A toy brand that sells online wants a radio-controlled mecanum-wheel drift car for buyers of about eight and up. It must drive forwards, sideways and diagonally and spin on the spot, on hard floors, short carpet and dry paving. It should look like a caged desert racer, with working lamps, sound and a visible exhaust plume that uses only tap water and is never hot to touch.

The car travels by parcel post and is then driven into furniture, so what sticks out must not snap. Most returns of such cars are for one broken outer piece. The brand wants to post a spare that the buyer fits with a cross-head screwdriver.

It takes the battery pack that the brand already sells, which is charged outside the car. Toy rules ask for a battery cover that opens only with a tool and keeps its fastener.

The maker is a toy moulder with hand assembly. Its presses run one material at a time, and the line wants as few kinds of screw as possible.

| Item | Target or limit |
|---|---|
| Yearly volume | 50,000 |
| Factory cost | about €22, battery included |
| Size, standing | at most 450 x 270 x 220 mm |
| Mass, ready to run | at most 1.5 kg |
| Battery pack | 7.4 V, 1,500 mAh, 10 A; 68 x 37 x 19 mm; XT30 plug |
| Speed on a hard floor | at least 1 m/s |
| Ramp, driven forwards | 15° |
| Ground clearance | at least 20 mm |
| Play on one charge | at least 30 minutes |
| Push down on whatever stands out beyond the body | 30 N |
| Driving off a kerb | 150 mm, no damage |

---

**What the ramp asks**

I size the drive for the full 1.5 kg. A 15° ramp then asks 1.5 x 9.81 x sin 15° = 3.8 N. On 100 mm wheels that is 0.048 N m at each of four. Sideways travel needs four separately driven wheels, two of each hand, with the top rollers forming an X. Steering is by wheel speeds alone, so there are no steering knuckles.

**Motors in the axles**

Motors in the body would need four jointed shafts, each able to follow its wheel. Motors in a rigid axle need only wires. I put two 260-size brushed motors back to back in each axle, pinions outward. Independent suspension would need a gearbox at every wheel. One housing for two drives is cheaper, and the same axle, turned round, serves front and rear. The price is heavy unsprung axles.

**38:1 inside a 30 mm barrel**

The motor gives 2.5 mN m at its working point and 10 mN m stalled. Three spur stages, 10:36, 10:32 and 12:40, make 38.4:1. At 73% efficiency the wheel gets 0.070 N m working and 0.28 N m stalled. Two equal stages would need about 6.2:1 each, or a 62-tooth wheel 31 mm across at module 0.5. The barrel's room is 29.8 mm, so that wheel does not fit.

The last mesh carries 0.28 / 0.012 = 23 N at stall. Over 5.2 mm of face at module 0.6, with a form factor of 0.3, that is 25 MPa, against 60 or more in acetal and dry nylon. The two plastics alternate along the train. All shafts lie in the housing's joint, so a train is laid in and shut.

The 5 mm half shaft runs in two acetal bushes 21 mm apart, and the wheel's middle is 13.3 mm outside the outer one. With the whole car on one stalled wheel, the moment is 14.7 x 13.3 + 5.6 x 50 = 476 N mm, or 39 MPa in the steel.

**Nine rollers a wheel**

Each roller must hand over to the next without a bump. With nine, full hand-over asks 45 mm of tread. I use 41 mm, which leaves a dip under 0.05 mm. Eight would need about 51 mm and a wheel 4 mm wider. Twelve would add 12 rollers to the car, each of four pieces, and the cost aim rules that out. The 92 mm crown keeps the wheel's outline round.

The presses cannot mould two materials together, so two TPE sleeves are stretched over each polypropylene core. The core turns on a 2 mm steel pin held at both ends between saw-toothed ABS plates. The inner plate's seats pinch the pins, so all nine rollers stand while the outer plate is screwed on.

**Keeping the body level under sideways thrust**

Each axle hangs on one wide upper arm with a ball, two lower links and two shocks. The arm and links slope steeply, which leaves room under the body, but the wheels' sideways thrust then tries to roll and steer the axle. I estimate that this asks 14 N of a shock, still to be tested. Each spring is therefore fitted with 20 N of preload and sits on its top-out stop.

Two shocks hold about 2 x 20 x 0.38 = 15 N at an axle's wheels, against 7.4 N for half the car. Standing, the body does not sag. Axles and wheels do not load the springs, so the weight takes less than 7.4 / 0.76 = 9.7 N of each. Whether that and the thrust's 14 N together stay within the 20 N is to be tested; if not, the springs need more preload. A 14 mm shock stroke lets the axle rise 38 mm. It rolls up to 12° as it rises, until the arm's cap meets a rib. Forced further, the arm twists, so it is nylon with rounded window corners.

**Where nylon earns its price**

ABS is the default for cost. The side step shows where it stops: when 30 N push on a corner, at 24 mm, one leg may take nearly all of the 720 N mm. In a 4.5 mm leg that would be 80 MPa, too much even for nylon 6, which has 70 dry. The legs are 6 mm, which makes it 34 MPa. ABS has about 40 and would keep little for a knock, so steps, bumper, wing and cage sides are nylon. Panels, hood and roof stay ABS, painted silver.

The roof rack is ABS too, and a child may lift the car by its front bar. A hand near one end of the bar puts up to 14.7 N on one rail, 40 mm ahead of the rail's screw. A 3.8 mm rail would see 109 MPa and drop the car, so the rails are 6 mm and see 28. They stand further in than their posts, clear of the cage sides. A lift in the middle of the 4.5 mm front bar asks 14.7 x 52.6 / 4 = 193 N mm, or 22 MPa.

**A battery that comes out for every charge**

The bay is 69.2 x 38 x 19.6 mm, in the tub's floor and open from below, with a locker beside it for the XT30 pair and its slack. A tongue holds one end of the door. The other has an M3 screw in a brass insert, since a screw cutting its own thread in plastic would wear with every charge. The screw's waist keeps it in the door's tapped hole.

The controller's program must hold each motor to 2 A, so the four draw 8 A at most from a 10 A pack.

**Water and wires**

A heater would make a hot plume. A 16 mm piezo mesh disc, fed by a wick, makes a cool one. Its tank sits on the rear axle, away from the board in the tub. Motor wires leave through a gate that grips them and run in a hook under the upper arm, with slack for swing and roll. Every plug differs in series or pin count from those for other jobs.

**Tools for 50,000 a year**

Nearly everything is injection moulded. The car needs 1.8 million roller cores and 3.6 million sleeves a year, so those tools have 16 and 32 cavities. Half shafts, 200,000 a year, are cold headed rather than turned. Roller pins are cut from wire. The 87 plain tapping screws are all 2.6 x 8.

**Building and repair**

Axles, shocks, wheels, mist unit and body are built apart. The board and both arms are laid into the tub, the links fitted, the leads plugged in, and the body screwed on from below. The shocks, already hung on the body, are then screwed to the axles, and wheels and battery follow. A wheel comes off with one screw, and the shock behind it then with two more. Bumper and wing sit between the cage sides, so a side panel and a cage side come off first.

**Check against the brief**

- Directions, lamps and sound: wheels, motors, lamps and speaker are in the model; the board's components, the controller's program and the hand-held transmitter are not, and must be designed before release.
- Volume: the multi-cavity tools and headed shafts are chosen for it.
- Cost: not shown; parts, tools and hand assembly must still be priced. The shared axle, nine rollers, brushed motors and ABS serve it; 108 screws of all kinds work against it.
- Size: met, 400 x 239 x 199 mm standing. With both axles fully raised it is 429 mm long.
- Mass: 1.44 kg estimated from the model's volumes, to be weighed, as only 60 g are left to the limit.
- Battery pack: met, 68 x 37 x 19 mm in the larger bay above.
- Speed: met by calculation. At the working torque the motor turns at 9,000 rpm, which gives 1.2 m/s.
- Ramp: met by calculation, 0.070 against 0.048 N m.
- Clearance: met by calculation. Standing, it is 26.5 mm under the gear cases. With an axle fully raised, the lower links' outer eyes are 27.8 mm up, their bends lie 0.6 mm deeper and half a link's width is 6 mm, which leaves 27.8 - 0.6 - 6 = 21 mm. Bends 6 mm deeper would come down to about 15 mm. Seen from the side, the links pass the shocks' lower spring seats at 5.6 mm standing and at more in a full roll. Nearest the axle housing are their eyes, at 1.9 mm.
- Play: to be tested. Motors 2 A, mist 0.3 A and the rest 0.25 A give 35 minutes from a new, full pack, which leaves little for ageing.
- 30 N push: to be tested. At a corner of the step one leg may take nearly all of it, and 720 N mm gives 34 MPa in its 6 mm, against nylon's 70. Whether the tub's 2 mm ABS wall bears that moment at one slot is to be tested. Bumper and wing are to be tested too, as is nylon that has taken up moisture.
- Kerb: to be tested. The springs take 4 x 27 N x 14 mm = 1.5 J of the car's 2.2 J. Wheels, buffers and lugs take the rest, and their strength must be worked out. There is no oil damping, so it will bounce.
- Furniture and post: not shown. The front wheels reach 48 mm past the bumper and take the knock, about 1 J at 1.2 m/s. What they bear, and the packing, must be settled first.
- Battery cover: met, by one captive cross-head screw.
- Cool plume: met in principle; time per filling, the disc's warmth when dry, and how soon hard tap water clogs the disc, are to be tested.
- Repair by cross-head screwdriver: met for outer pieces. A spare roof rack must be sent with its lamps glued in and the roof fitted, as the lamps' plugs do not pass the roof's holes. A spare nozzle must come with the whole mist unit, as its lamp and the disc share a plug. The ball studs need a hexagon key, so a spare axle top must come with its stud fitted.

Other weak spots: the wheel plates' teeth end only about 1 mm inside the rolling circle and may drag on carpet, so short carpet counts as missed, and rough paving as not shown. They must be cut back as far as a trial on both asks, which leaves less plastic round the pins. Only the housing's close joint keeps dirt from the gears. The filler plug has no tether and needs one. Without encoders, the car's heading will wander unless the board gets a gyro.

Release also waits for the changes to wheel plates and filler plug, which are not in the model that follows yet.

design.py (build123d, millimetres) builds the pieces and their assembly, and ends with product, the parts list, where each made piece names the folder of its shop programs. Its other words: bodies: what moves as one, the first standing still; joins: how the copies of a body hold; joints: a tree, each at 0 in the pose drawn; stops: copies that meet at the end of a range; loops: pins that close a linkage; couples: gears, screws, belts and cables; rolls: how it runs on the floor; springs: their two ends; cables: drawn only; order: each copy with the way it comes from, and how far; show: about six seconds of the product at work; along: threaded on before the wire is fixed; yearly: how many are made in a year; spec: the ratings, loads, sizes and flows of such a product; drives: what moves each axis. Part 1 of 4:

FILE: design.py
"""Mecanum-wheel RC drift buggy. The nose points to -x, the car's left side is -y."""

from functools import cache
from math import acos, atan2, cos, degrees, hypot, pi, radians, sin, sqrt, tan

from build123d import *


# ---------------------------------------------------------------- mouldings and screws
WALL, SKIN, DRAFT, RIB_DRAFT = 2.0, 1.6, 1.0, 0.6
BOSS_D, PILOT_D, CLEAR_D, WELL_D = 5.6, 2.1, 3.0, 5.8  # for 2.6 tapping screws
SCREW_D, SCREW_L, PILOT_L = 2.6, 8, 7.5
SLIM_BOSS_D, SPOT_D, RUNNING = 2 * SCREW_D, 5.4, 0.2  # RUNNING: play across a moulded bearing
PEG_D, PEG_HOLE_D = 2.4, 2.6
SIDES = (-1, 1)
UP, DOWN, FORE, AFT = (0, 0, 1), (0, 0, -1), (-1, 0, 0), (1, 0, 0)

# ---------------------------------------------------------------- wheels (z: outward from the wheel's middle)
WHEELBASE, TRACK, WHEEL_R = 300, 198, 50
ROLLERS, ROLLER_ANGLE, ROLLER_R, ROLLER_CROWN = 9, 45, 9.5, 92
ROLLER_CIRCLE = WHEEL_R - ROLLER_R
CORE_HALF, COLLAR_HALF, SLEEVE_END, END_PLAY = 21.5, 1.2, 20.5, 0.25
CORE_ROOT_R, CORE_END_R, CORE_LIP_R, SLEEVE_GRIP = 7.5, 5.5, 6.1, 0.15
CORE_HUB_R, CORE_GROOVES, CORE_GROOVE, CORE_PITCH = 2.5, 5, (1.4, 4), 3.8  # the core is ribbed under its sleeves
PIN_D, ROLLER_PIN_L, PIN_PLAY = 2, 49, 0.04  # the outer plate's seats have this play a side, the inner plate's pinch by as much
ROLLER_BORE = PIN_D + RUNNING
WEB_Z, RING_Z, TOOTH_Z = 14, 18.5, 19.4
DRUM = [(0, 0), (26.2, 0), (27, WEB_Z), (31.8, WEB_Z), (31.6, WEB_Z + WALL + 0.4), (29, RING_Z), (25.7, RING_Z), (24.8, WALL), (0, WALL)]
TOOTH_FOOT = [(10, 46.2), (17.8, 45.6), (20.8, 43), (26.6, 19.4), (14, 20), (4, 29), (6, 33)]
TOOTH_RIDGE, TOOTH_EDGE, TOOTH_FRONT = [(11, 44.8), (16.6, 44.4), (17.6, 41), (11.6, 25.5)], 1.6, (12.2, 32.8)
PLATE_SCREW_CIRCLE, PLATE_SCREWS, PLATE_PEGS = 17, (90, 210, 330), (30, 150, 270)
HEX_AF, HEX_L = 12, 6  # the 12 mm hexagon of model car wheels
HUB_SHOULDER, HUB_THREAD_L, HUB_HOLE_D = (4, 3 * WALL), 6, 4.2  # the hub screw's shoulder seats on the half shaft and spares the plastic
CAP_R, CAP_FLOOR, SPOKES, SPOKE_TURN = 28, 11, 5, 47
CAP_RIM = [(22.2, CAP_FLOOR), (24.4, CAP_FLOOR), (25.3, RING_Z), (CAP_R, RING_Z), (CAP_R - 0.2, 20.6, 1.2), (25.6, 20.6), (25.2, 19.8), (24, 19.8), (23.2, 19)]
CAP_HUB = [(HUB_HOLE_D / 2, WALL), (5.1, WALL), (5.4, CAP_FLOOR), (5.8, CAP_FLOOR), (5.3, 16.8), (3.85, 16.8), (3.65, 2 * WALL), (HUB_HOLE_D / 2, 2 * WALL)]
SPOKE = [(3, -2.6), (23.2, -7), (23.2, 7), (3, 2.6)]
SPOKE_GROOVE = [(9, -0.9), (21, -3.6), (21, 3.6), (9, 0.9)]
# Name, end (-1 front), side (-1 left), hand, angle at which the wheel stands.
# Sideways travel needs the top rollers in an X, so the front left wheel mirrors the front right one
CORNERS = [("front left", -1, -1, -1, 30), ("front right", -1, 1, 1, -9), ("rear left", 1, -1, 1, 30), ("rear right", 1, 1, -1, -30)]

# ---------------------------------------------------------------- gear train (x: toward the tub, y: from the car's middle)
STAGES = [(0.5, 10, 36), (0.5, 10, 32), (0.6, 12, 40)]  # module, pinion, wheel
PRESSURE_ANGLE, SHIFT, BACKLASH, GEAR_BORE = 20, 0.3, 0.1, 2.15
CLOSER = 0.05  # the load pushes the gears apart by the play of their bores
CENTRES = [module * (pinion + wheel) / 2 - CLOSER for module, pinion, wheel in STAGES]
SECOND_X = CENTRES[2]
FIRST_X = SECOND_X - CENTRES[1]
MOTOR_X = FIRST_X + CENTRES[0]
MOTOR_D, MOTOR_L, MOTOR_BOSS_D, MOTOR_TAIL_D, MOTOR_SHAFT_L, MOTOR_TAG = 23.8, 26.9, 6.15, 8.5, 8.6, 9.25  # 260 size
MOTOR_Y, PINION_Y, PINION_L = 7, 37, 5.2
FIRST_Y, FIRST_PIN_Y, FIRST_GEAR = 36.8, 35, (0.7, 4.2, 8.4, 14.2)  # wheel from, to; pinion from, to
SECOND_Y, SECOND_PIN_Y, SECOND_GEAR = 46.4, 44.6, (0.4, 4.2, 8.2, 14.4)
GEAR_PIN_L, OUTPUT_Y, OUTPUT_L = 18, 54.9, 5.6
SHAFT_D, BUSH_D, BUSH_L, BUSH_COLLAR, BUSH_Y = 5, 8, 6, (10, 1.2), (61.7, 82.7)
CLIP_GROOVE, CLIP_D, CLIP_T = (4, 0.75), 9, 0.7  # DIN 6799 size 4, which takes the wheel's outward pull to the inner bush
CLIP_Y = BUSH_Y[0] - RUNNING - CLIP_T
SHAFT_L, SHAFT_COLLAR = TRACK / 2 - WALL - OUTPUT_Y, (7.4, 2.1)
KNURL_GRIP, LIGHT_GRIP, TAP_DEPTH = 0.08, 0.03, 8  # on the shank's diameter; the knurl's crests bite deeper

# ---------------------------------------------------------------- axle housing (same frame as the gear train)
BARREL = [(0, 0, 16.5), (16.7, 0, 14.3), (21.8, 10.5, 9)]  # the circles that its section wraps
GEAR_CASE = [BARREL[0], (18, -15.5, 8), *BARREL[1:]]
HUMP = [(2, 11, 13.3), (9, 11, 13)]
BARREL_Y, ROOM_Y, GEAR_CASE_Y, HUMP_Y, TUBE_D, TUBE_Y = 64.5, 61, 48, 44, 14, 88.4
BARREL_RIBS, HUMP_RIBS = (7.5, 21, 34, 47), (19, 25, 36)
BLOCK_X, BLOCK_TOP, STRIP_X, STRIP_Y, STRIP_TOP = (2, 18), 26, (6, 16), 31.5, 28
BLOCK_RECESS, BLOCK_RIBS = (4, 16, 19.6, 24.4), (14, 22.5, 31)  # in its ends: x, x, z, z; along its front edge
KNOB_X, KNOB_Y, KNOB_D, KNOB_TOP = 11, (11.5, 26), 7.5, 30
POST_X, POST_Y, POST_TOP = -4, 11, 31
CHEEK_X, CHEEK_Y, CHEEK_TOP = (15, 30.4), (14, 27), 22
CRADLES = [(-15, 30, 9.6, 11.8), (6, 30, 26.5, 28.7), (-15, 30, 34.1, 36.6), (9.6, 30, 43.4, 46.2), (-15, 10.4, 51.2, 54.2), (11.5, 21.7, 4.6, 6.9)]
AXLE_SCREWS = [(x, side * y) for x, y in ((-10.6, 67.8), (10.6, 67.8), (34, 12), (-10, 84.4), (10, 84.4)) for side in SIDES]  # the last two shut the tube at its outer bush
AXLE_PEGS, EAR_T = [(-13, side * 20) for side in SIDES], 2.6
WIRE_GATE = (3.4, 1.1)  # half width, height: the shut housing grips the motors' wires

# ---------------------------------------------------------------- suspension (distance from the car's middle, height)
ARM_PIVOT, ARM_BALL = (54, 112), (110.5, 75)
LINK_TOP, LINK_END, LINK_Y = (53, 90.5), (119, 33), 41.5
LINK_PATH = [LINK_TOP, (68, 72), (102, 40), LINK_END]  # a deeper bend would come too near the ground with the axle raised
LINK_W, LINK_T, LINK_BEND = 12, 4.2, 16
LINK_HOLES = (0.115, 0.215, 0.315, 0.425, 0.545, 0.675, 0.785, 0.885)  # along its length
SHOCK_FOOT, SHOCK_L, SHOCK_LEAN, SHOCK_Y = (110, 55), 85, 30, 31.5
SHOCK_TOP = (SHOCK_FOOT[0] - SHOCK_L * sin(radians(SHOCK_LEAN)), SHOCK_FOOT[1] + SHOCK_L * cos(radians(SHOCK_LEAN)))
BUMP, ROLL = 14, 12
ROLL_STOP, ROLL_SWING = (40.4, 43.4, 15, 11.6), 10  # ribs on the axle (from x, to x, from y, height), which the arm's cap meets at ROLL with the arm raised so far
SEAT_Z, SEAT_R, FOOT_L, BARREL_L, SHOCK_EYE_D = 10.5, 7.5, 18, 37, 9.4
ROD_D, ROD_HEAD, ROD_START, GLAND_L, GLAND_D = 2.5, (5, 1.5), 9.5, 5, 6.6
ROD_L, ROD_PITCH, ROD_TAP_L, BUFFER_L = SHOCK_L - BARREL_L + GLAND_L - ROD_START, 0.45, 1, 5  # the foot is tapped deeper than the rod goes
BORE_L = GLAND_L + ROD_HEAD[1] + BUMP + BUFFER_L
# 1 N/mm and 20 N of preload hold each shock at full length against the wheels' sideways thrust, which asks 14 N of it
SPRING_D, SPRING_WIRE, SPRING_COILS, SPRING_L, SPRING_FREE = 13, 1.2, 11, SHOCK_L - 2 * SEAT_Z, 84
SHOULDER_D, SHOULDER_L, SHOULDER_THREAD, LUG_D, LUG_PILOT_D = 4, 6, (2.9, 7), 7, 2.3
EYE_HALF, EYE_WAIST, EYE_TILT = 2.25, 4.2, 18
BALL_D, BALL_STANDOFF, BALL_NECK, BALL_SOCKET = 7, 8.5, 3.4, (2.5, 3)  # its hexagon socket: across flats, depth
ARM_HALF, ARM_RAIL, ARM_DEPTH, ARM_WINDOWS = 9, 3.4, 8.6, [(103.6, 81), (77.5, 68), (64.5, 57.6)]
ARM_BLOCK, ARM_TUBE_X, ARM_TUBE_Y, ARM_TUBE_D, ARM_TOP, ARM_BOTTOM = (-3, 5.5), 1.2, 15.8, 7.8, 84, 66  # its block: x from the ball
ARM_CORNER = 1.5  # radius in the windows, as the arm twists once its cap is on a roll stop
ARM_CORE_X, ARM_CORE_D = 1, 3  # cores out the block over the ball, and holds its grease
ARM_SLOT_W, ARM_SLOT_HALF = 2, 4.5  # cores out the bar between the trunnions from below
TRUNNION_D, TRUNNION_Y = 4.6, 13
HOOK_X, HOOK_W, HOOK_DROP = 38, 3, 8.4  # holds the motors' wires under the arm

# ---------------------------------------------------------------- tub, lid and what they hold
TUB_FLOOR, TUB_RIM, LID_TOP = 78, ARM_PIVOT[1], 132
TUB_WAIST, TUB_END, LID_Y = (45, 42.3), (59.5, 36), 35.5
TUB_RIBS, TUB_RIB_PITCH = 8, 9.8
PACK, BAY_X, BAY_Y, BAY_TOP = (68, 37, 19), 34.6, 19, 99.6  # two 18650 cells
LOCKER, PLUG, PLUG_AT = (26.6, 34.2), (20, 5.2, 10.2), (-4, 23.6)  # beside the bay, for the XT30 pair and the slack of both its leads
PLUG_PITCH, LEAD_WAY = 5, (15.6, 26.4, 28.4, LOCKER[1] - 0.3)  # the XT30's poles; the opening in the locker's roof, which passes it
GRIP_AT, GRIP_T, GRIP_GAP, GRIP_WIRES = (12, 26, 95), 3.2, 1.3, (30.4, 32.2)  # the cord grip under that roof: its screw's seat, and the wires' y
DOOR, DOOR_TAB, DOOR_LAP, DOOR_SCREW_X, DOOR_TILT, TONGUE = (37.6, 22), (44.4, 5), 3, 40.2, 4, (41.8, 48, 3)  # tongue: from, to, half width
DOOR_THREAD, DOOR_SCREW_L, DOOR_SCREW_NECK, INSERT_D, INSERT_L = (3, 0.5), 10, (2.3, 6.4), 4, 4  # M3 in a brass insert, as the door is opened for each charge
THREAD_ROOM = (3.4, 4)  # between door and insert: the loosened screw's whole thread turns free here
INSERT_TOP = TUB_FLOOR + WALL + THREAD_ROOM[1] + INSERT_L
LID_SCREWS = [(end * 48.5, side * 22) for end in SIDES for side in SIDES]
BOARD, BOARD_Z = (70, 56, 1.6), 104
BOARD_SCREWS = [(end * 31, side * 23.5) for end in SIDES for side in SIDES]
# JST headers: pitch, length beyond the outer pins, width, height, floor, height with the plug in, drill
SERIES = {"PH": (2, 3.9, 4.5, 6, 1.7, 8, 0.75), "XH": (2.5, 4.9, 5.8, 7, 2, 9.8, 1), "VH": (3.96, 3.9, 8.5, 10.9, 3.2, 16.5, 1.7)}
# Each job has a series or a number of pins of its own, so that no plug fits another job's socket: series, pins, x, y, angle
SOCKETS = {"left lamps": ("XH", 2, 20, -23.5, 0), "right lamps": ("XH", 2, 20, 23.5, 0), "front motors": ("XH", 4, -31, 0, 90), "rear motors": ("XH", 4, 31, 0, -90),
           "mist": ("PH", 4, 31, 13.6, -90), "speaker": ("PH", 2, 8, 0, 90), "supply": ("VH", 2, 1, -22, 0)}
SWITCH_AT, SWITCH_PITCH, SWITCH_THROW, SWITCH_BUTTON = (0, -31, 87), 28.6, 5.5, (7, 12.7)  # standard-size slide switch, 1 1/8 inch centres
SWITCH_BODY, SWITCH_FLANGE, SWITCH_TAG = (23, 13.9, 8.4), (34.9, 1), (6.4, 5)
SPEAKER_X, SPEAKER_D, SPEAKER_T, STRAP_Y, STRAP_T = 28, 27, 5, 17.6, 2.6
FOAM_D, FOAM_T, STRAP_DROP = 8, 1.5, SPEAKER_T + 1  # the pad is squeezed by a third
CAGE_SCREWS = [(-22, 122), (14, 122)]
LUG_STAY = (25.2, 28.4)  # from y, to y
STAY_ENDS = [(TUB_END[0] - 1, TUB_RIM + 0.2, LID_TOP - 0.6), (SHOCK_TOP[0] + 0.4, SHOCK_TOP[1] - 2.8, SHOCK_TOP[1] + 2.8)]  # x, from z, to z
TUB_DIMPLE, DIMPLE_D = (39, 89.7), 4.4  # the dummy screws in the tub's flanks
SEAT_AT, SEAT_SCREW_X, SEAT_PEG_X = (-32, 15.5), -2.5, -13
STEP_X, STEP_Z, STEP_ROOT, STEP_TIP, STEP_OUT, STEP_D = -4.9, 107, 26.5, 23.5, 24, 6  # one leg alone bears a push on its corner

# ---------------------------------------------------------------- cage side (x, z)
CAGE_Y, CAGE_T, CAGE_KNEE, CAGE_LEAN, CAGE_BAR = 36.5, 2.5, 155, 0.19, 3.4
HOOD_BASE, HOOD_RISE = (-133, 140.6), 0.135
ROOF_TOP, ROOF_SKIRT = 181, 171.5
CAGE = [(-132, 137), (-132, 140.4), (-64.5, 149.5), (-62.5, 153), (-44, 173.4), (-38.5, 179.2), (-8, 179.2), (0.6, 171.2), (23.5, 171.2), (24.5, 163), (33, 163),
        (60, 160), (66, 154), (110.5, 154), (107.5, 139.3), (79, 132.5), (63.5, 127.5), (60, 117), (53, 109), (46, 109), (46, 114.3), (-46, 114.3),
        (-46, 108.5), (-51, 107.6), (-64.3, 115.4), (-64.3, 127), (-111, 137.8), (-116, 138.6)]
CAGE_WINDOWS = [[(-73, 134), (-73, 138), (-80, 138), (-80, 135.6)], [(-84, 136.6), (-84, 139.2), (-95, 139.4)],
                [(87.5, 146.8), (104, 146.8), (103.2, 143.4), (90, 140.5)], [(-61, 118.6), (-58.6, 120.6), (-52.6, 113.4), (-55, 111.4)],
                [(-37, 129), (22, 131), (22, 146), (-37, 146)], [(36, 135), (60, 136), (60, 147), (36, 147)]]
ACCESS_D = 7.6  # a notch through which the shock's upper screw comes out
NET = [(-42, 160), (-36, 151), (6, 151), (14.5, 159), (12, 168.6), (-0.6, 168.6), (-9, 176.8), (-28, 176.8)]
NET_PITCH, NET_BAR = 6.8, 1.2
CAGE_SEAMS, CAGE_RING = [((-45, 159.5), (-42, 154)), ((15.4, 170), (16.6, 161))], (-52, 110.2)
RACK_NODES = [(19, 190.6), (51, 189)]
ROLL_BARS = [(RACK_NODES[0], (35, 161.5)), (RACK_NODES[1], (41, 161.5)), (RACK_NODES[1], (76, 162.6))]
TAIL_TUBE = [(30, 161.2), (60, 161.2), (79, 163), (97, 172)]
BUMPER_X, BUMPER_Z, BUMPER_BAR_Y, BUMPER_BOW, TENON = (-148, -130.5), 124.6, 19, 9, (6, 2.4)
NOSE_SOCKET = (8.4, 2)  # outside, depth
DASH_X, DASH_Z, DASH_PEG_X, DASH_SCREW_X = (-89, -57), 143.2, -86, -70
WING_FOOT, WING_SCREW = (102, 150.9), (82.5, 149.7)
TIES = [(BUMPER_X[1], BUMPER_Z), (DASH_SCREW_X, DASH_Z), RACK_NODES[0], WING_SCREW]  # screws that hold the cage sides to bumper, dash, rack and wing
DECK_X, DECK_Z, DECK_TENONS, DECK_HOLES, DECK_RIBS = (24, 90), 154.6, (30, 54), [(63, 21), (80, 17.5)], (80, 84.5)

# ---------------------------------------------------------------- panels
PANEL_Y = 46.5
PANEL = [(-77.5, 153), (-55, 152), (11, 152), (16.5, 162.4), (57, 162.4), (63.5, 152.5), (79, 153.4), (78, 142), (74.5, 136), (55, 127), (47, 123.5), (43.5, 115.6),
         (-42, 116.6), (-52, 130.5), (-76, 139.4)]
PANEL_SCREWS = [(-44, 136), (29, 127), (51, 130.8)]
SILL_CROSSES, SILL_X, SILL_PITCH, SILL_DASH = 7, -42.5, 7.3, (28.5, 34.5, 117.5, 118.7)
RIVET_HOLES, RIVET_HOLE_D = [(-75, 150), (-70.5, 141), (-49, 147), (-45.5, 147), (64, 136.5), (68, 137), (72, 137.5)], 1.2
LOUVRE = [(-32.5, 144, 2), (-2.5, 144.5, 1), (-2.5, 136), (-10, 128.6), (-27.5, 129, 2)]
LOUVRE_SLOTS = [(-24.5, 131.5, 142.5), (-16, 131.5, 142.5), (-7.5, 136, 142.5)]
POD_AT, POD_HALF, POD_OUT, POD_SCREWS = (0, 139.8), 9.8, 10, (19, 37)
POD_BEAD, POD_STUDS, POD_STUD_PITCH = (16, 39, 4.2, 5.2), 8, 2.4
HOOD_TOP = 155
HOOD_RIDGE = [(-134.5, 0, 146.3), (-132, 31.5, 146.2), (-88, 35.5, HOOD_TOP), (-69, 38, HOOD_TOP), (-66, 38.6, 153.6)]
HOOD_RIM = [(-142, 0), (-139, 30), (-134, 36.5), (-88, 40.5), (-65.5, 41)]
HOOD_SCREWS = [(x, side * y) for x, y in ((-70.5, 17), (-84.5, 16.5)) for side in SIDES]
HOOD_VENTS = [(-119, 22.3), (-110.5, 23.2), (-102, 24.2)]
HOOD_GILLS = [(-96.5 + 2 * k, 28.6) for k in range(3)]
HOOD_PANEL = [(-136, 15.8), (-126, 15.6), (-121, 11.8), (-92, 13), (-74, 12.6)]
SCOOP_SCREWS, SCOOP_SEAT = (-88, -82), 152.9
ROOF_X, ROOF_Y, ROOF_RIVETS = (-39.5, 21.5), 36.3, [(-36.3, 33.3), (-32.3, 33.3)]
RACK_Y, RAIL_Y, RACK_D, RACK_POST_X = 27.5, 26.3, 6, 7  # the rails bear the car when it is lifted by the front bar, and stand clear of the cage
RACK_PATH = [(-21, 188.5), (-16, 188.5), (-8, 192), (12, 192), (27, RACK_NODES[1][1]), (54, RACK_NODES[1][1])]
LAMP_X, LAMP_Y, LAMP, LAMP_Z = -30.5, (9.2, RACK_Y), (-35, -22, 4.9), (185, 195)
LAMP_BORE, LED_SEAT = 4, 3.15  # for a chip LED on edge; for the plume's 3 mm LED
LED_CHIP, LED_Z, GRILLE_PITCH, GRILLE_SLOTS, GRILLE_HALF = (1.9, 2.8, 3.5), 190, 2.6, (1.2, 1.8, 1.2), 3.5  # the LED looks forward through the middle slot
ENGINE_Z, ENGINE_SCREWS = 190, (31, 45)
PIPE_PATH, PIPE_Y, PIPE_D, PIPE_PITCH, PIPE_BEND = [(61, 192.3), (74, 192.3), (84, 178), (87.4, 157)], 25.4, 4.2, 5.3, 4.6
PIPE_RINGS, PIPE_RING_PITCH = 4, 1.7  # on each pipe, ahead of its bend
WING_AT, WING_SLOPE, WING_T = (132, 181), 0.33, 3.4
WING_SECTION = [(0, 0), (36, 0), (45.5, -8), (57, -8), (66.4, 0.2)]
WING_PLAN = [(132, 37), (126, 46), (126, 57), (116, 67), (151, 67), (160, 57), (160, 45), (159, 36)]
WING_PLATE = [(114.8, 176, 2), (116.2, 161, 3), (155.5, 155.4, 3), (166.6, 193.4, 1.2)]
WING_PLATE_Y, WING_PLATE_T, WING_PLATE_LEAN = 68.6, 2.2, 1.5
STRUT_Y, STRUT_W = 17.5, 4.4
SPARS, SPAR = (136.5, 152), (2.4, 4)  # ribs under the blade's middle: width, depth
STRUT = [(98.5, 149.7, 155), (107, 149.7, 161.5), (112, 152.5, 165), (120, 156.6, 170), (126.4, 159.3, 181.5), (130.4, 170, 183.4), (134.6, 178, 185.2), (141, 182.6, 187.8), (144, 183.6, 185.6)]

# ---------------------------------------------------------------- mist unit (x: rearward from the rear axle, z: from its screws' seat)
TANK_X, TANK_HALF, TANK_H, TANK_WALL, FLANGE_X = -21.5, 12.4, 16.6, 1.5, (7.4, 10.4)
DISC_Z, DISC_D, DISC_T, RING, RING_SQUEEZE = 6, 16, 0.6, (12, 1.5), 0.3
NOZZLE_D, NOZZLE_END, EXHAUST_Y, EXHAUST_Z, EXHAUST_D = 22, 21, 20, 3, 9.6
FILLER_X, FILLER_D, WICK_D, WICK_L, PLUME_X = -14, 6, 5.8, 20, 16
PULL_TAB, TANK_NOTCH = (14, 7), (-18.5, -15.5, 0.6, 4)  # tab: reach, width; notch: from, to, depth, height
VENT_X, VENT_D, WELD_RIDGE, LEAD_SLOT = -3, 0.6, 0.3, 0.7  # the vent lets air in, and is too fine to let water out
RING_ROOM = RING[1] - RING_SQUEEZE
DISC_X = FLANGE_X[1] - DISC_T
WICK_SPRING = (5, 0.3, 6, DISC_X - WICK_L - TANK_X + WELD_RIDGE, 16)  # outside, wire, coils, fitted, free


# ================================================================ features
def drawn(outline):
    """Draws an outline in the sketch at hand; a third number rounds that corner."""
    face = Polygon(*[p[:2] for p in outline], align=None, mode=Mode.PRIVATE).face()
    for x, y, *radius in outline:
        if radius and radius[0]:
            face = face.fillet_2d(radius[0], [face.vertices().sort_by_distance((x, y, 0))[0]])
    add(face)


def rect(x0, x1, y0, y1, radius=0):
    (x0, x1), (y0, y1) = sorted((x0, x1)), sorted((y0, y1))
    return [(x0, y0, radius), (x1, y0, radius), (x1, y1, radius), (x0, y1, radius)]


def both_sides(half):
    """An outline from its half at +y."""
    return [*half, *[(x, -y, *rest) for x, y, *rest in reversed(half) if y]]


def level(z):
    return Plane.XY.offset(z)


def flank(y):
    """The upright plane at y; sketches in it are (x, z), and it faces -y."""
    return Plane.XZ.offset(-y)


def inset(outline, by):
    """The corners of the outline with each side moved inward."""
    points = [Vector(p[:2]) for p in outline]
    turn = 1 if sum(a.cross(b).Z for a, b in zip(points, points[1:] + points[:1])) > 0 else -1
    ways = [(b - a).normalized() for a, b in zip(points, points[1:] + points[:1])]
    return [point + Vector(0, 0, turn).cross(ways[k - 1] + ways[k]) * (by / (1 + ways[k - 1].dot(ways[k]))) for k, point in enumerate(points)]


def ruled(rings):
    """The solid between flat rings of corners, with flat faces."""
    rings = [[Vector(p) for p in ring] for ring in rings]
    faces = [rings[0], rings[-1]]
    for low, high in zip(rings, rings[1:]):
        for k in range(len(low)):
            a, b, c, d = low[k - 1], low[k], high[k], high[k - 1]
            faces += [(a, b, c, d)] if abs((b - a).cross(c - a).normalized().dot(d - a)) < 1e-8 else [(a, b, c), (a, c, d)]
    return Solid(Shell([Face(Wire.make_polygon(corners)) for corners in faces]))


def pad(plane, outline, height, draft=DRAFT, mode=Mode.ADD):
    """An outline drawn out of its plane (behind it, if height is negative), narrowing by draft."""
    if not draft:
        with BuildSketch(plane) as sketch:
            drawn(outline)
        extrude(sketch.sketch, height, mode=mode)
        return
    root = [plane.from_local_coords(p) for p in inset(outline, 0)]
    tip = [plane.offset(height).from_local_coords(p) for p in inset(outline, abs(height) * tan(radians(draft)))]
    solid = ruled([root, tip])
    for (_, _, *radius), low, high in zip(outline, root, tip):
        if radius and radius[0]:
            solid = solid.fillet(radius[0], [min(solid.edges(), key=lambda edge: (edge @ 0.5 - (low + high) / 2).length)])
    add(solid, mode=mode)


def pocket(plane, outline, depth, draft=DRAFT):
    pad(plane, outline, depth, draft, Mode.SUBTRACT)


def across(outline, y0, y1, mode=Mode.ADD):
    """An (x, z) outline drawn straight from y0 to y1."""
    pad(flank(y0), outline, y0 - y1, 0, mode)


def rib(x0, x1, y0, y1, root, tip, mode=Mode.ADD):
    """A rib that has these sizes at its tip and widens to its root."""
    more = abs(tip - root) * tan(radians(RIB_DRAFT))
    (x0, x1), (y0, y1) = sorted((x0, x1)), sorted((y0, y1))
    pad(level(root), rect(x0 - more, x1 + more, y0 - more, y1 + more), tip - root, RIB_DRAFT, mode)


def boss(at, way, d, length, draft=RIB_DRAFT, mode=Mode.ADD):
    """A round boss from its root; d holds at its tip."""
    low = (Align.CENTER, Align.CENTER, Align.MIN)
    with Locations(Plane(origin=at, z_dir=way)):
        if draft:
            Cone(d / 2 + length * tan(radians(draft)), d / 2, length, align=low, mode=mode)
        else:
            Cylinder(d / 2, length, align=low, mode=mode)


def hole(at, way, d, depth, draft=0):
    boss(at, way, d, depth, draft, Mode.SUBTRACT)


def pilot(at, way, depth=PILOT_L, d=PILOT_D, draft=RIB_DRAFT):
    """A hole with a lead-in, for a tapping screw, a peg or a knurl."""
    turned([(0, 0), (d / 2 + 0.35, 0), (d / 2, 0.5), (d / 2 - depth * tan(radians(draft)), depth), (0, depth)], Plane(origin=at, z_dir=way), Mode.SUBTRACT)


def turned(profile, place=Plane.XY, mode=Mode.ADD):
    """An (r, z) profile revolved about the z axis of place."""
    with BuildSketch(Plane(origin=place.origin, x_dir=place.x_dir, z_dir=-place.y_dir)) as sketch:
        drawn(profile)
    revolve(sketch.sketch, Axis(place.origin, place.z_dir), mode=mode)


def bar(start, end, d, mode=Mode.ADD):
    run = Vector(end) - Vector(start)
    boss(start, run, d, run.length, 0, mode)


def tube(points, d, bend):
    """A round bar along points, with bends of that radius."""
    with BuildLine() as path:
        FilletPolyline(*points, radius=bend)
    with BuildSketch(Plane(origin=points[0], z_dir=Vector(points[1]) - Vector(points[0]))) as section:
        Circle(d / 2)
    sweep(section.sketch, path.wire())


def facets(rings, mode=Mode.ADD):
    add(ruled(rings), mode=mode)


def crystal(half, mode=Mode.ADD):
    """A faceted solid from its corners at +y and their mirror images."""
    ConvexPolyhedron({(x, side * y, z) for x, y, z in half for side in SIDES}, mode=mode)


def wrapped(circles):
    """Draws the outline that wraps circles (x, y, r), given anticlockwise."""
    ways = []
    for (x0, y0, r0), (x1, y1, r1) in zip(circles, circles[1:] + circles[:1]):
        ways.append(atan2(y1 - y0, x1 - x0) - acos((r0 - r1) / hypot(x1 - x0, y1 - y0)))
    on = lambda circle, way: (circle[0] + circle[2] * cos(way), circle[1] + circle[2] * sin(way))
    edges = []
    for k, circle in enumerate(circles):
        start, end = ways[k - 1], ways[k - 1] + (ways[k] - ways[k - 1]) % (2 * pi)
        edges.append(Edge.make_three_point_arc(on(circle, start), on(circle, (start + end) / 2), on(circle, end)))
        edges.append(Edge.make_line(on(circle, end), on(circles[(k + 1) % len(circles)], end)))
    add(Face(Wire(edges)))


def toothed(stage, is_pinion, z0, z1):
    """The involute teeth of a stage's pinion (a tooth on +x) or wheel (a gap on +x)."""
    module, teeth = STAGES[stage][0], STAGES[stage][1 if is_pinion else 2]
    shift, thinned, angle = (SHIFT if is_pinion else -SHIFT), (0 if is_pinion else BACKLASH), radians(PRESSURE_ANGLE)
    pitch_r = module * teeth / 2
    base_r, tip_r, root_r = pitch_r * cos(angle), pitch_r + module * (1 + shift), pitch_r - module * (1.25 - shift)
    involute = lambda a: tan(a) - a
    half = lambda r: (module * (pi / 2 + 2 * shift * tan(angle)) - thinned) / (2 * pitch_r) + involute(angle) - involute(acos(min(base_r / r, 1)))
    foot_r = max(base_r, root_r)
    edges = []
    for k in range(teeth):
        middle = (k + (0 if is_pinion else 0.5)) * 2 * pi / teeth
        on = lambda r, way, turn=middle: (r * cos(turn + way * half(r)), r * sin(turn + way * half(r)))
        for way in SIDES:
            edges.append(Edge.make_three_point_arc(on(foot_r, way), on((foot_r + tip_r) / 2, way), on(tip_r, way)))
            if foot_r > root_r:
                edges.append(Edge.make_line(on(root_r, way), on(foot_r, way)))
        edges += [Edge.make_line(on(tip_r, -1), on(tip_r, 1)), Edge.make_line(on(root_r, 1), on(root_r, -1, middle + 2 * pi / teeth))]
    with BuildSketch(level(z0)) as sketch:
        add(Face(Wire(edges)))
    extrude(sketch.sketch, z1 - z0)


def loose_eye(place, d):
    """An eye whose waisted hole lets it rock on a shoulder screw."""
    mouth = EYE_WAIST / 2 + EYE_HALF * tan(radians(EYE_TILT))
    turned([(0, -EYE_HALF), (mouth + 0.1, -EYE_HALF), (d / 2 - 0.3, -1.85), (d / 2, 0), (d / 2 - 0.3, 1.85), (mouth + 0.1, EYE_HALF), (0, EYE_HALF)], place)
    turned([(0, -EYE_HALF), (mouth, -EYE_HALF), (EYE_WAIST / 2, 0), (mouth, EYE_HALF), (0, EYE_HALF)], place, Mode.SUBTRACT)


def lug(x, y0, y1, z):
    """The boss for a shoulder screw, standing out from y0 to y1."""
    way = 1 if y1 > y0 else -1
    boss((x, y0, z), (0, way, 0), LUG_D, abs(y1 - y0), DRAFT)
    pilot((x, y1, z), (0, -way, 0), SHOULDER_THREAD[1] + 0.8, LUG_PILOT_D)


def polar(r, angle):
    return r * cos(radians(angle)), r * sin(radians(angle))


def on_axle(point):
    """A suspension point in the axle's own (x, z)."""
    return WHEELBASE / 2 - point[0], point[1] - WHEEL_R


# ================================================================ wheels
def crown(s):
    """The roller's radius at s from its middle, which keeps the wheel's outline round."""
    return ROLLER_R - ROLLER_CROWN + sqrt(ROLLER_CROWN**2 - s**2)


def make_roller_core():
    """It bears on its pin from end to end. Each sleeve is stretched over a lip and then lies between it and the collar."""
    half = [(ROLLER_R - 0.3, 0), (ROLLER_R - 0.4, COLLAR_HALF - 0.15), (CORE_ROOT_R, COLLAR_HALF), (CORE_END_R, SLEEVE_END), (CORE_LIP_R, SLEEVE_END + 0.05), (CORE_LIP_R - 0.5, CORE_HALF),
            (ROLLER_BORE / 2 + 0.3, CORE_HALF), (ROLLER_BORE / 2, CORE_HALF - 0.3)]
    near, far = CORE_GROOVE
    with BuildPart() as part:
        turned([*half, *[(r, -z) for r, z in reversed(half) if z]])
        for way in (UP, DOWN):
            for s in [k * CORE_PITCH for k in range(CORE_GROOVES)]:
                turned([(CORE_HUB_R, s + near + 0.15), (CORE_ROOT_R, s + near), (CORE_ROOT_R, s + far), (CORE_HUB_R, s + far - 0.15)], Plane(origin=(0, 0, 0), z_dir=way), Mode.SUBTRACT)
    return part.part


def make_roller_sleeve():
    taper = (CORE_ROOT_R - CORE_END_R) / (SLEEVE_END - COLLAR_HALF)
    bore = lambda s: CORE_ROOT_R - SLEEVE_GRIP - taper * (s - COLLAR_HALF)
    middle = (COLLAR_HALF + SLEEVE_END) / 2
    with BuildPart() as part:
        with BuildSketch(Plane.XZ) as section:
            with BuildLine():
                ThreePointArc(*[(crown(s), s) for s in (COLLAR_HALF, middle, SLEEVE_END)])
                Polyline((crown(SLEEVE_END), SLEEVE_END), (bore(SLEEVE_END), SLEEVE_END), (bore(COLLAR_HALF), COLLAR_HALF), (crown(COLLAR_HALF), COLLAR_HALF))
            make_face()
            fillet(section.vertices().group_by(Axis.Y)[-1].sort_by(Axis.X)[-1], 0.8)
        revolve(axis=Axis.Z)
    return part.part


def make_roller_pin():
    with BuildPart() as part:
        Cylinder(PIN_D / 2, ROLLER_PIN_L)
        chamfer(part.edges().filter_by(GeomType.CIRCLE), 0.2)
    return part.part


def roller_room():
    """The wedge under a tooth, whose slanted face bears on the roller's end."""
    face, front = (CORE_HALF + END_PLAY) / sin(radians(ROLLER_ANGLE)), TOOTH_FRONT[0] - 0.5
    return [(front, WEB_Z), (face - WEB_Z, WEB_Z), (front, face - front)]


@cache
def wheel_tooth(play):
    """One saw tooth: it carries a roller's end, whose pin lies in a seat that flares toward the other plate."""
    end, side, half = (ROLLER_PIN_L / 2 + 0.1) * sqrt(2), (PIN_D / 2 + PIN_PLAY) * sqrt(2), PIN_D / 2 + play
    front_x, front_y = TOOTH_FRONT
    with BuildPart() as part:
        ConvexPolyhedron([*[(x, y, z) for x, y in TOOTH_FOOT for z in (WEB_Z, WEB_Z + TOOTH_EDGE)], *[(x, y, TOOTH_Z) for x, y in TOOTH_RIDGE]])
        pocket(level(TOOTH_Z), rect(0, front_x, front_y - 0.3, WHEEL_R), WEB_Z - TOOTH_Z, 2)
        across(roller_room(), front_y, WHEEL_R, Mode.SUBTRACT)
        seat = [(10, 10 + side), ((end - side) / 2, (end + side) / 2), ((end + side) / 2, (end - side) / 2), ((end + side) / 2 + 0.05, 10)]
        across(seat, ROLLER_CIRCLE - half, ROLLER_CIRCLE + half, Mode.SUBTRACT)
        pocket(level(WEB_Z), rect(WEB_Z, (end + side) / 2 + 0.5, ROLLER_CIRCLE - half - 0.5, ROLLER_CIRCLE + half + 0.5), 1.2, 25)
    return part.part


def wheel_plate(hand, play):
    with BuildPart() as part:
        with PolarLocations(0, ROLLERS):
            add(wheel_tooth(play))
        turned([(0, 0), (DRUM[1][0] - 0.3, 0), (DRUM[1][0] - 0.3, RING_Z - 0.5), (CAP_R + 0.2, RING_Z - 0.5), (CAP_R + 2, TOOTH_Z + 1), (0, TOOTH_Z + 1)], mode=Mode.SUBTRACT)
        turned(DRUM)
        hole((0, 0, 0), UP, HUB_HOLE_D, WALL)
        if hand < 0:
            mirror(about=Plane.YZ, mode=Mode.REPLACE)
    return part.part


def make_outer_plate(hand):
    with BuildPart() as part:
        add(wheel_plate(hand, PIN_PLAY))
        for angle in PLATE_SCREWS:
            hole((*polar(PLATE_SCREW_CIRCLE, angle), 0), UP, CLEAR_D, WALL)
        for angle in PLATE_PEGS:
            hole((*polar(PLATE_SCREW_CIRCLE, angle), 0), UP, PEG_HOLE_D, WALL)
    return part.part


def make_inner_plate(hand):
    """Its seats grip the pins, so that the rollers stand in it until the outer plate is on."""
    with BuildPart() as part:
        add(wheel_plate(hand, -PIN_PLAY))
        boss((0, 0, WALL), UP, 16.6, HEX_L - 0.4, DRAFT)
        with BuildSketch(level(WALL + HEX_L)):
            RegularPolygon(HEX_AF / 2 + 0.14, 6, major_radius=False)
        extrude(amount=-HEX_L, taper=RIB_DRAFT, mode=Mode.SUBTRACT)
        for angle in PLATE_SCREWS:
            boss((*polar(PLATE_SCREW_CIRCLE, angle), WALL), UP, BOSS_D, 6.5)
            pilot((*polar(PLATE_SCREW_CIRCLE, angle), 0), UP, 7)
        for angle in PLATE_PEGS:
            boss((*polar(PLATE_SCREW_CIRCLE, angle), 0), DOWN, PEG_D - 0.2, WALL - 0.2, 4)
    return part.part


@cache
def cap_spoke():
    with BuildPart() as part:
        pad(level(CAP_FLOOR), SPOKE, 8, 6)
        pocket(level(CAP_FLOOR + 8), SPOKE_GROOVE, -6.2, 3)
        across([(0, 14.8), (CAP_R, 19), (CAP_R, 21), (0, 21)], -10, 10, Mode.SUBTRACT)
        hole((0, 0, 0), UP, 9, RING_Z)
    return part.part


def make_hub_cap():
    with BuildPart() as part:
        turned(CAP_RIM)
        turned(CAP_HUB)
        with PolarLocations(0, SPOKES, SPOKE_TURN):
            add(cap_spoke())
    return part.part


# ================================================================ gear train
def make_pinion():
    with BuildPart() as part:
        toothed(0, True, 0, PINION_L)
        hole((0, 0, 0), UP, PIN_D - LIGHT_GRIP, PINION_L)
    return part.part


def make_compound_gear(stage):
    """Stage 0: the first gear; stage 1: the second."""
    wheel_from, wheel_to, pinion_from, length = (FIRST_GEAR, SECOND_GEAR)[stage]
    module, teeth = STAGES[stage + 1][:2]
    hub_d = module * (teeth + 2 + 2 * SHIFT) + 0.1
    rim_r = STAGES[stage][0] * STAGES[stage][2] / 2 - 2.2
    with BuildPart() as part:
        boss((0, 0, wheel_from), DOWN, 4.4, wheel_from, 0)
        toothed(stage, False, wheel_from, wheel_to)
        turned([(hub_d / 2, wheel_to), (hub_d / 2 + 0.1, wheel_to - 1.6), (rim_r - 0.1, wheel_to - 1.6), (rim_r, wheel_to)], mode=Mode.SUBTRACT)
        boss((0, 0, wheel_to), UP, hub_d - 0.09, pinion_from - wheel_to)
        toothed(stage + 1, True, pinion_from, length)
        r, lead_in = GEAR_BORE / 2, 2.8
        turned([(0, 0), (r + 0.1, 0), (r, lead_in), (r, length - lead_in), (r + 0.1, length), (0, length)], mode=Mode.SUBTRACT)
    return part.part


def make_output_gear():
    face = OUTPUT_L - 0.4
    with BuildPart() as part:
        toothed(2, False, 0, face)
        turned([(4.6, face), (4.7, 2.4), (9.2, 2.4), (9.3, face)], mode=Mode.SUBTRACT)
        boss((0, 0, face), UP, 8.4, OUTPUT_L - face, 0)
        pilot((0, 0, OUTPUT_L), DOWN, OUTPUT_L, SHAFT_D - KNURL_GRIP, 0)
    return part.part


SHAFT_PROFILE = [(0, 0), (SHAFT_D / 2 - 0.3, 0), (SHAFT_D / 2, 0.3), (SHAFT_D / 2, SHAFT_L - HEX_L - SHAFT_COLLAR[1]), (SHAFT_COLLAR[0] / 2, SHAFT_L - HEX_L - SHAFT_COLLAR[1]),
                 (SHAFT_COLLAR[0] / 2, SHAFT_L - HEX_L), (SHAFT_D / 2, SHAFT_L - HEX_L), (SHAFT_D / 2, SHAFT_L - 0.3), (SHAFT_D / 2 - 0.3, SHAFT_L), (0, SHAFT_L)]


def make_half_shaft():
    """Knurled at both ends, for the output gear and the hex driver; grooved for the clip, and tapped M3 for the wheel."""
    with BuildPart() as part:
        turned(SHAFT_PROFILE)
        turned(rect(CLIP_GROOVE[0] / 2, SHAFT_D, CLIP_Y - OUTPUT_Y, CLIP_Y - OUTPUT_Y + CLIP_GROOVE[1]), mode=Mode.SUBTRACT)
        turned([(0, SHAFT_L), (1.5, SHAFT_L), (1.5, SHAFT_L - TAP_DEPTH), (1.25, SHAFT_L - TAP_DEPTH), (1.25, SHAFT_L - TAP_DEPTH - 1.5), (0, SHAFT_L - TAP_DEPTH - 2.25)], mode=Mode.SUBTRACT)
    return part.part


def make_bush():
    bore, r, (collar_d, collar_t) = (SHAFT_D + RUNNING) / 2, BUSH_D / 2, BUSH_COLLAR
    half = [(collar_d / 2, collar_t / 2), (r, collar_t / 2), (r, BUSH_L / 2), (bore + 0.3, BUSH_L / 2), (bore, BUSH_L / 2 - 0.3)]
    with BuildPart() as part:
        turned([*half, *[(x, -z) for x, z in reversed(half)]])
    return part.part


def make_hex_driver():
    with BuildPart() as part:
        with BuildSketch():
            RegularPolygon(HEX_AF / 2 + 0.06, 6, major_radius=False)
        extrude(amount=HEX_L, taper=RIB_DRAFT)
        chamfer(part.edges().group_by(Axis.Z)[-1], 0.4)
        pilot((0, 0, 0), UP, HEX_L, SHAFT_D - KNURL_GRIP, 0)
    return part.part


def motor_keyways(play=0.0, mode=Mode.SUBTRACT):
    for side in SIDES:
        pad(level(-1), rect(-1.5 + play, 1.5 - play, side * (MOTOR_D / 2 - 1.2 + play), side * MOTOR_D), 6.6, 0, mode)


def make_motor():
    r, boss_r, tail_r = MOTOR_D / 2, MOTOR_BOSS_D / 2, MOTOR_TAIL_D / 2
    with BuildPart() as part:
        turned([(0, -2), (tail_r, -2), (tail_r, 0), (r, 0), (r, MOTOR_L - 3, 0.8), (9.5, MOTOR_L - 3), (9.5, MOTOR_L, 0.6), (boss_r, MOTOR_L), (boss_r, MOTOR_L + 1.7),
                (PIN_D / 2 + 0.03, MOTOR_L + 1.7), (PIN_D / 2 + 0.03, MOTOR_L - 2), (7.1, MOTOR_L - 2), (7.1, 3.8), (PIN_D / 2 + 0.03, 3.8), (PIN_D / 2 + 0.03, -1), (0, -1)])
        motor_keyways()
        for side in SIDES:
            pad(level(0), rect(side * MOTOR_TAG - 0.15, side * MOTOR_TAG + 0.15, -1.45, 1.45), -5, 0)
    return part.part


def make_motor_rotor():
    with BuildPart() as part:
        turned([(0, -0.9), (PIN_D / 2, -0.9), (PIN_D / 2, 4), (6.8, 4), (6.8, MOTOR_L - 2.2), (PIN_D / 2, MOTOR_L - 2.2), (PIN_D / 2, MOTOR_L + MOTOR_SHAFT_L), (0, MOTOR_L + MOTOR_SHAFT_L)])
    return part.part


# ================================================================ axle housing
def barrel(circles, y0, y1, side, wall=0.0):
    """The upper (side 1) or lower half of a barrel from y0 to y1, with drafted ends; with wall, the room inside it."""
    with BuildPart() as part:
        with BuildSketch(flank(y1)):
            wrapped([(x, z, r - wall) for x, z, r in circles])
        extrude(amount=y1 - y0)
        pad(level(0), rect(-40, 50, y0, y1), side * 30, DRAFT, Mode.INTERSECT)
    return part.part


def hoop(x, z, r, y, side):
    """A raised band round the front of a barrel."""
    with BuildPart() as part:
        turned([(r - 1, -0.9), (r + 0.8, -0.45), (r + 0.8, 0.45), (r - 1, 0.9)], Plane(origin=(x, y, z), x_dir=AFT, z_dir=(0, 1, 0)))
        pad(level(0), rect(-30, x + 3, y - 2, y + 2), side * 30, 0, Mode.INTERSECT)
    return part.part


def axle_room(side):
    """The room in a half, less the ribs that cradle motors and gear pins."""
    with BuildPart() as part:
        add(barrel(BARREL, -ROOM_Y, ROOM_Y, side, SKIN))
        if side > 0:
            add(barrel(HUMP, WALL - HUMP_Y, HUMP_Y - WALL, side, SKIN))
            pad(level(12), rect(BLOCK_X[0] + WALL, BLOCK_X[1] - WALL, WALL - HUMP_Y + 0.6, HUMP_Y - WALL - 0.6), BLOCK_TOP - WALL - 12)
            pad(level(20), rect(STRIP_X[0] + WALL, STRIP_X[1] - WALL, WALL - STRIP_Y, STRIP_Y - WALL), STRIP_TOP - WALL - 20)
        for end in SIDES:
            if side < 0:
                add(barrel(GEAR_CASE, *sorted((end * (GEAR_CASE_Y + WALL), end * ROOM_Y)), side, SKIN))
            else:
                pad(level(10), rect(CHEEK_X[0], CHEEK_X[1] - WALL, end * (CHEEK_Y[0] + WALL), end * (CHEEK_Y[1] - WALL)), CHEEK_TOP - WALL - 10)
                boss((POST_X, end * POST_Y, POST_TOP), DOWN, 4.4, POST_TOP - 18, mode=Mode.SUBTRACT)
            for x0, x1, y0, y1 in CRADLES:
                rib(x0, x1, end * y0, end * y1, side * 27, 0, Mode.SUBTRACT)
        for x, y in AXLE_PEGS:
            rib(-15, x + 2.4, y - 1.4 - 0.8 * (side > 0), y + 1.4 + 0.8 * (side > 0), side * 16, 0, Mode.SUBTRACT)
    return part.part


@cache
def train_seats():
    """What one motor, its gear pins and the half shaft's bushes take out of the ribs; z is the car's y."""
    with BuildPart() as part:
        boss((0, 0, 0), UP, MOTOR_D, MOTOR_L - 3, 0)
        motor_keyways(0.15)
        boss((0, 0, -3), UP, MOTOR_TAIL_D + 0.1, 3, 0)
        boss((0, 0, MOTOR_L - 3), UP, MOTOR_BOSS_D + 0.05, 6.2, 0)
    with BuildPart() as seats:
        with Locations((MOTOR_X, 0, MOTOR_Y)):
            add(part.part)
        for x, y in ((FIRST_X, FIRST_PIN_Y), (SECOND_X, SECOND_PIN_Y)):
            boss((x, 0, y - 0.1), UP, PIN_D + 0.04, GEAR_PIN_L + 0.2, 0)
        boss((0, 0, ROOM_Y - 1), UP, BUSH_D + 0.04, TUBE_Y - ROOM_Y + 2, 0)
        boss((0, 0, BUSH_Y[0]), DOWN, CLIP_D + 1, WALL, 0)
        for y in BUSH_Y:
            boss((0, 0, y + (BUSH_L - BUSH_COLLAR[1]) / 2 - 0.08), UP, BUSH_COLLAR[0] + 0.3, BUSH_COLLAR[1] + 0.16, 0)
    return seats.part


def axle_half(side):
    """What both halves of the housing have: barrel, bands, tubes and screw ears."""
    with BuildPart() as part:
        for end in SIDES:
            boss((0, end * ROOM_Y, 0), (0, end, 0), TUBE_D, TUBE_Y - ROOM_Y, DRAFT)
        split(bisect_by=Plane.XY, keep=Keep.TOP if side > 0 else Keep.BOTTOM)
        add(barrel(BARREL, -BARREL_Y, BARREL_Y, side))
        add([hoop(*BARREL[0], end * y, side) for y in BARREL_RIBS for end in SIDES])
        for x, y in AXLE_SCREWS:
            pad(level(0), rect(x - 3.8, x + 3.3, y - 3.8, y + 3.8, 2.4) if abs(y) < ROOM_Y else rect(x - 3.9, x + 3.9, y - 3.9, y + 3.9, 2.4), side * EAR_T)
    return part.part


def cut_train_seats():
    with Locations(*[Plane(origin=(0, 0, 0), x_dir=AFT, z_dir=(0, end, 0)) for end in SIDES]):
        add(train_seats(), mode=Mode.SUBTRACT)

def make_axle_top():
    (ball_x, ball_z), (foot_x, foot_z) = on_axle(ARM_BALL), on_axle(SHOCK_FOOT)
    stud_x = ball_x - BALL_STANDOFF
    with BuildPart() as part:
        add(axle_half(1))
        add(barrel(HUMP, -HUMP_Y, HUMP_Y, 1))
        add([hoop(*HUMP[0], end * y, 1) for y in HUMP_RIBS for end in SIDES])
        pad(level(12), rect(*BLOCK_X, -HUMP_Y - 0.4, HUMP_Y + 0.4, 1), BLOCK_TOP - 12)
        pad(level(BLOCK_TOP), rect(*STRIP_X, -STRIP_Y, STRIP_Y, 3), STRIP_TOP - BLOCK_TOP, 5)
        pad(level(8), rect(-14, -11.6, -8, 8), 9.5, 2)
        for end in SIDES:
            for y in KNOB_Y:
                boss((KNOB_X, end * y, STRIP_TOP), UP, KNOB_D, KNOB_TOP - STRIP_TOP, 5)
            pocket(flank(end * (HUMP_Y + 0.4)), rect(*BLOCK_RECESS), end * 1.1, 3)
            for y in BLOCK_RIBS:
                pad(level(BLOCK_TOP), rect(BLOCK_X[0] + 0.5, STRIP_X[0] + 1.5, end * y - 0.9, end * y + 0.9), 1, 5)
            boss((POST_X, end * POST_Y, 12), UP, BOSS_D, POST_TOP - 12)
            facets([[(x, end * POST_Y + w, z) for x, w in ((x0, -t), (POST_X, -t), (POST_X, t), (x0, t))] for x0, z, t in ((-12, 10, 0.9), (-11.8, 16, 0.8), (-6, 27, 0.6))])
            pad(level(10), rect(*CHEEK_X, end * CHEEK_Y[0], end * CHEEK_Y[1], 1.5), CHEEK_TOP - 10)
            rib(29.5, foot_x + 3.6, end * 19.2, end * 22.4, 0, foot_z + 4)
            facets([[(x, end * y, z) for y, z in ((25.1, 0), (27.7, 0), (27.7 - 0.015 * top, top), (25.1 + 0.015 * top, top))] for x, top in ((29.5, 14), (foot_x + 0.2, foot_z + 2.6))])
            lug(foot_x, end * 22, end * (SHOCK_Y - SHOULDER_L / 2), foot_z)
            rib(*ROLL_STOP[:2], end * ROLL_STOP[2], end * 21.6, 0, ROLL_STOP[3])
        rib(stud_x - 9.5, stud_x - 0.06, -2.95, 2.95, 0, ball_z + 3)
        add(axle_room(1), mode=Mode.SUBTRACT)
        pilot((stud_x + 0.1, 0, ball_z), FORE, SHOULDER_THREAD[1] + 0.9, LUG_PILOT_D)
        cut_train_seats()
        pocket(level(0), rect(27, 33, -WIRE_GATE[0], WIRE_GATE[0]), WIRE_GATE[1])
        for x, y in AXLE_SCREWS:
            boss((x, y, 0), UP, BOSS_D + 1.2, 8)
            pilot((x, y, 0), UP, 6.4)
        for x, y in AXLE_PEGS:
            pilot((x, y, 0), UP, 3, PEG_HOLE_D)
        for end in SIDES:
            pilot((POST_X, end * POST_Y, POST_TOP), DOWN)
    return part.part


def make_axle_bottom():
    link_x, link_z = on_axle(LINK_END)
    with BuildPart() as part:
        add(axle_half(-1))
        for end in SIDES:
            add(barrel(GEAR_CASE, *sorted((end * GEAR_CASE_Y, end * BARREL_Y)), -1))
            pad(level(0), rect(20, link_x + 4.2, end * 30, end * 33.8), link_z - 4, RIB_DRAFT)
            pad(level(link_z), rect(link_x - LUG_D / 2 + 0.05, link_x + 0.1, end * 33, end * (LINK_Y - SHOULDER_L / 2 - 0.02)), -link_z, -RIB_DRAFT)
            lug(link_x, end * 33.2, end * (LINK_Y - SHOULDER_L / 2), link_z)
        add(axle_room(-1), mode=Mode.SUBTRACT)
        cut_train_seats()
        for x, y in AXLE_SCREWS:
            hole((x, y, 0), DOWN, CLEAR_D, EAR_T)
        for x, y in AXLE_PEGS:
            boss((x, y, 0), UP, PEG_D - 0.2, 2.4, 3)
    return part.part


# ================================================================ suspension
ARM_REACH, ARM_RISE = ARM_BALL[0] - ARM_PIVOT[0], ARM_PIVOT[1] - ARM_BALL[1]


def arm_middle(x):
    """The height of the arm's beam over its ball, x from the ball."""
    return ARM_DEPTH / 2 + (ARM_RISE - ARM_DEPTH / 2) * (x - ARM_BLOCK[1]) / (ARM_REACH - ARM_BLOCK[1])


def arm_beam(x0, x1, half, lean, reach, mode, radius=0):
    """A length of the sloping beam (lean > 0) or a window in it (lean < 0), drafted both ways from its middle; radius rounds its corners."""
    ring = lambda dz, less: [(x, y, arm_middle(x) + dz) for x, y in ((x0 + less, less - half), (x1 - less, less - half), (x1 - less, half - less), (x0 + less, half - less))]
    rings = [ring(-reach, lean), ring(0, 0), ring(reach, lean)]
    if radius:
        outlines = [Wire.make_polygon(corners) for corners in rings]
        add(Solid.make_loft([outline.fillet_2d(radius, outline.vertices()) for outline in outlines], ruled=True), mode=mode)
    else:
        facets(rings, mode)


def socket_mouth():
    """The funnel in which the ball stud's neck swings."""
    with BuildPart() as part:
        turned([(0, 0), (4 * tan(radians(54)), 4), (0, 4)], Plane(origin=(0, 0, 0), x_dir=(0, 1, 0), z_dir=FORE))
    return part.part


def arm_block(height):
    """One half of the block that holds the ball."""
    way = 1 if height > 0 else -1
    pad(level(0), rect(*ARM_BLOCK, -ARM_TUBE_Y, ARM_TUBE_Y), height - way * 0.3)
    for side in SIDES:
        boss((ARM_TUBE_X, side * ARM_TUBE_Y, 0), (0, 0, way), ARM_TUBE_D + 0.6, abs(height), DRAFT)
        pocket(level(0), rect(ARM_BLOCK[0] + SKIN, ARM_BLOCK[1] - SKIN, side * 5.6, side * 11), height - way * WALL)
    Sphere((BALL_D + RUNNING) / 2, rotation=(0, 90, 0), mode=Mode.SUBTRACT)
    add(socket_mouth(), mode=Mode.SUBTRACT)


def make_upper_arm():
    """Its origin is the ball; x runs to the tub. It is of nylon, and gives by twisting when the axle is forced against a roll stop."""
    with BuildPart() as part:
        arm_beam(ARM_BLOCK[1] - 0.6, ARM_REACH + 2.6, ARM_HALF, 0.12, ARM_DEPTH / 2, Mode.ADD)
        split(bisect_by=level(0.2))
        for far, near in ARM_WINDOWS:
            arm_beam(ARM_BALL[0] - far, ARM_BALL[0] - near, ARM_HALF - ARM_RAIL, -0.14, ARM_DEPTH / 2 + 1, Mode.SUBTRACT, ARM_CORNER)
        bar((ARM_REACH, -TRUNNION_Y, ARM_RISE), (ARM_REACH, TRUNNION_Y, ARM_RISE), TRUNNION_D)
        slot = ARM_BALL[0] - ARM_WINDOWS[-1][1] + WALL
        pocket(level(arm_middle(slot) - ARM_DEPTH / 2 - 1), rect(slot, slot + ARM_SLOT_W, -ARM_SLOT_HALF, ARM_SLOT_HALF, 0.5), ARM_DEPTH + 1 - WALL, RIB_DRAFT)
        guide = ARM_BALL[0] - (ARM_WINDOWS[0][1] + ARM_WINDOWS[1][0]) / 2
        pad(level(arm_middle(guide)), rect(guide - 1.3, guide + 1.3, ARM_HALF - 4.6, ARM_HALF - 0.6), 11)
        rail, top = ARM_HALF - ARM_RAIL - 0.05, arm_middle(HOOK_X - HOOK_W / 2) - 0.1
        low = arm_middle(HOOK_X) - HOOK_DROP
        hook = [(rail, top), (rail + 2.2, top), (rail + 2, low - 1.8), (0.4 - rail, low - 1.8), (0.3 - rail, low + 2), (1.6 - rail, low + 2), (1.7 - rail, low), (rail - 0.15, low)]
        pad(Plane.YZ.offset(HOOK_X - HOOK_W / 2), hook, HOOK_W, 0)
        arm_block(ARM_TOP - ARM_BALL[1])
        hole((ARM_CORE_X, 0, 0), UP, ARM_CORE_D, ARM_TOP - ARM_BALL[1] - WALL, RIB_DRAFT)
        for side in SIDES:
            hole((ARM_TUBE_X, side * ARM_TUBE_Y, ARM_TOP - ARM_BALL[1]), DOWN, WELL_D - 0.3, ARM_TOP - ARM_BALL[1] - WALL, RIB_DRAFT)
            hole((ARM_TUBE_X, side * ARM_TUBE_Y, 0), UP, CLEAR_D, WALL)
    return part.part


def make_arm_cap():
    """Its underside is rounded about the ball, and so meets the axle's roll stops alike at any swing."""
    depth = ARM_BALL[1] - ARM_BOTTOM
    with BuildPart() as part:
        arm_block(-depth)
        bar((0, -SHOCK_Y, 0), (0, SHOCK_Y, 0), 2 * depth, Mode.INTERSECT)
        for side in SIDES:
            pilot((ARM_TUBE_X, side * ARM_TUBE_Y, 0), DOWN, 7)
    return part.part
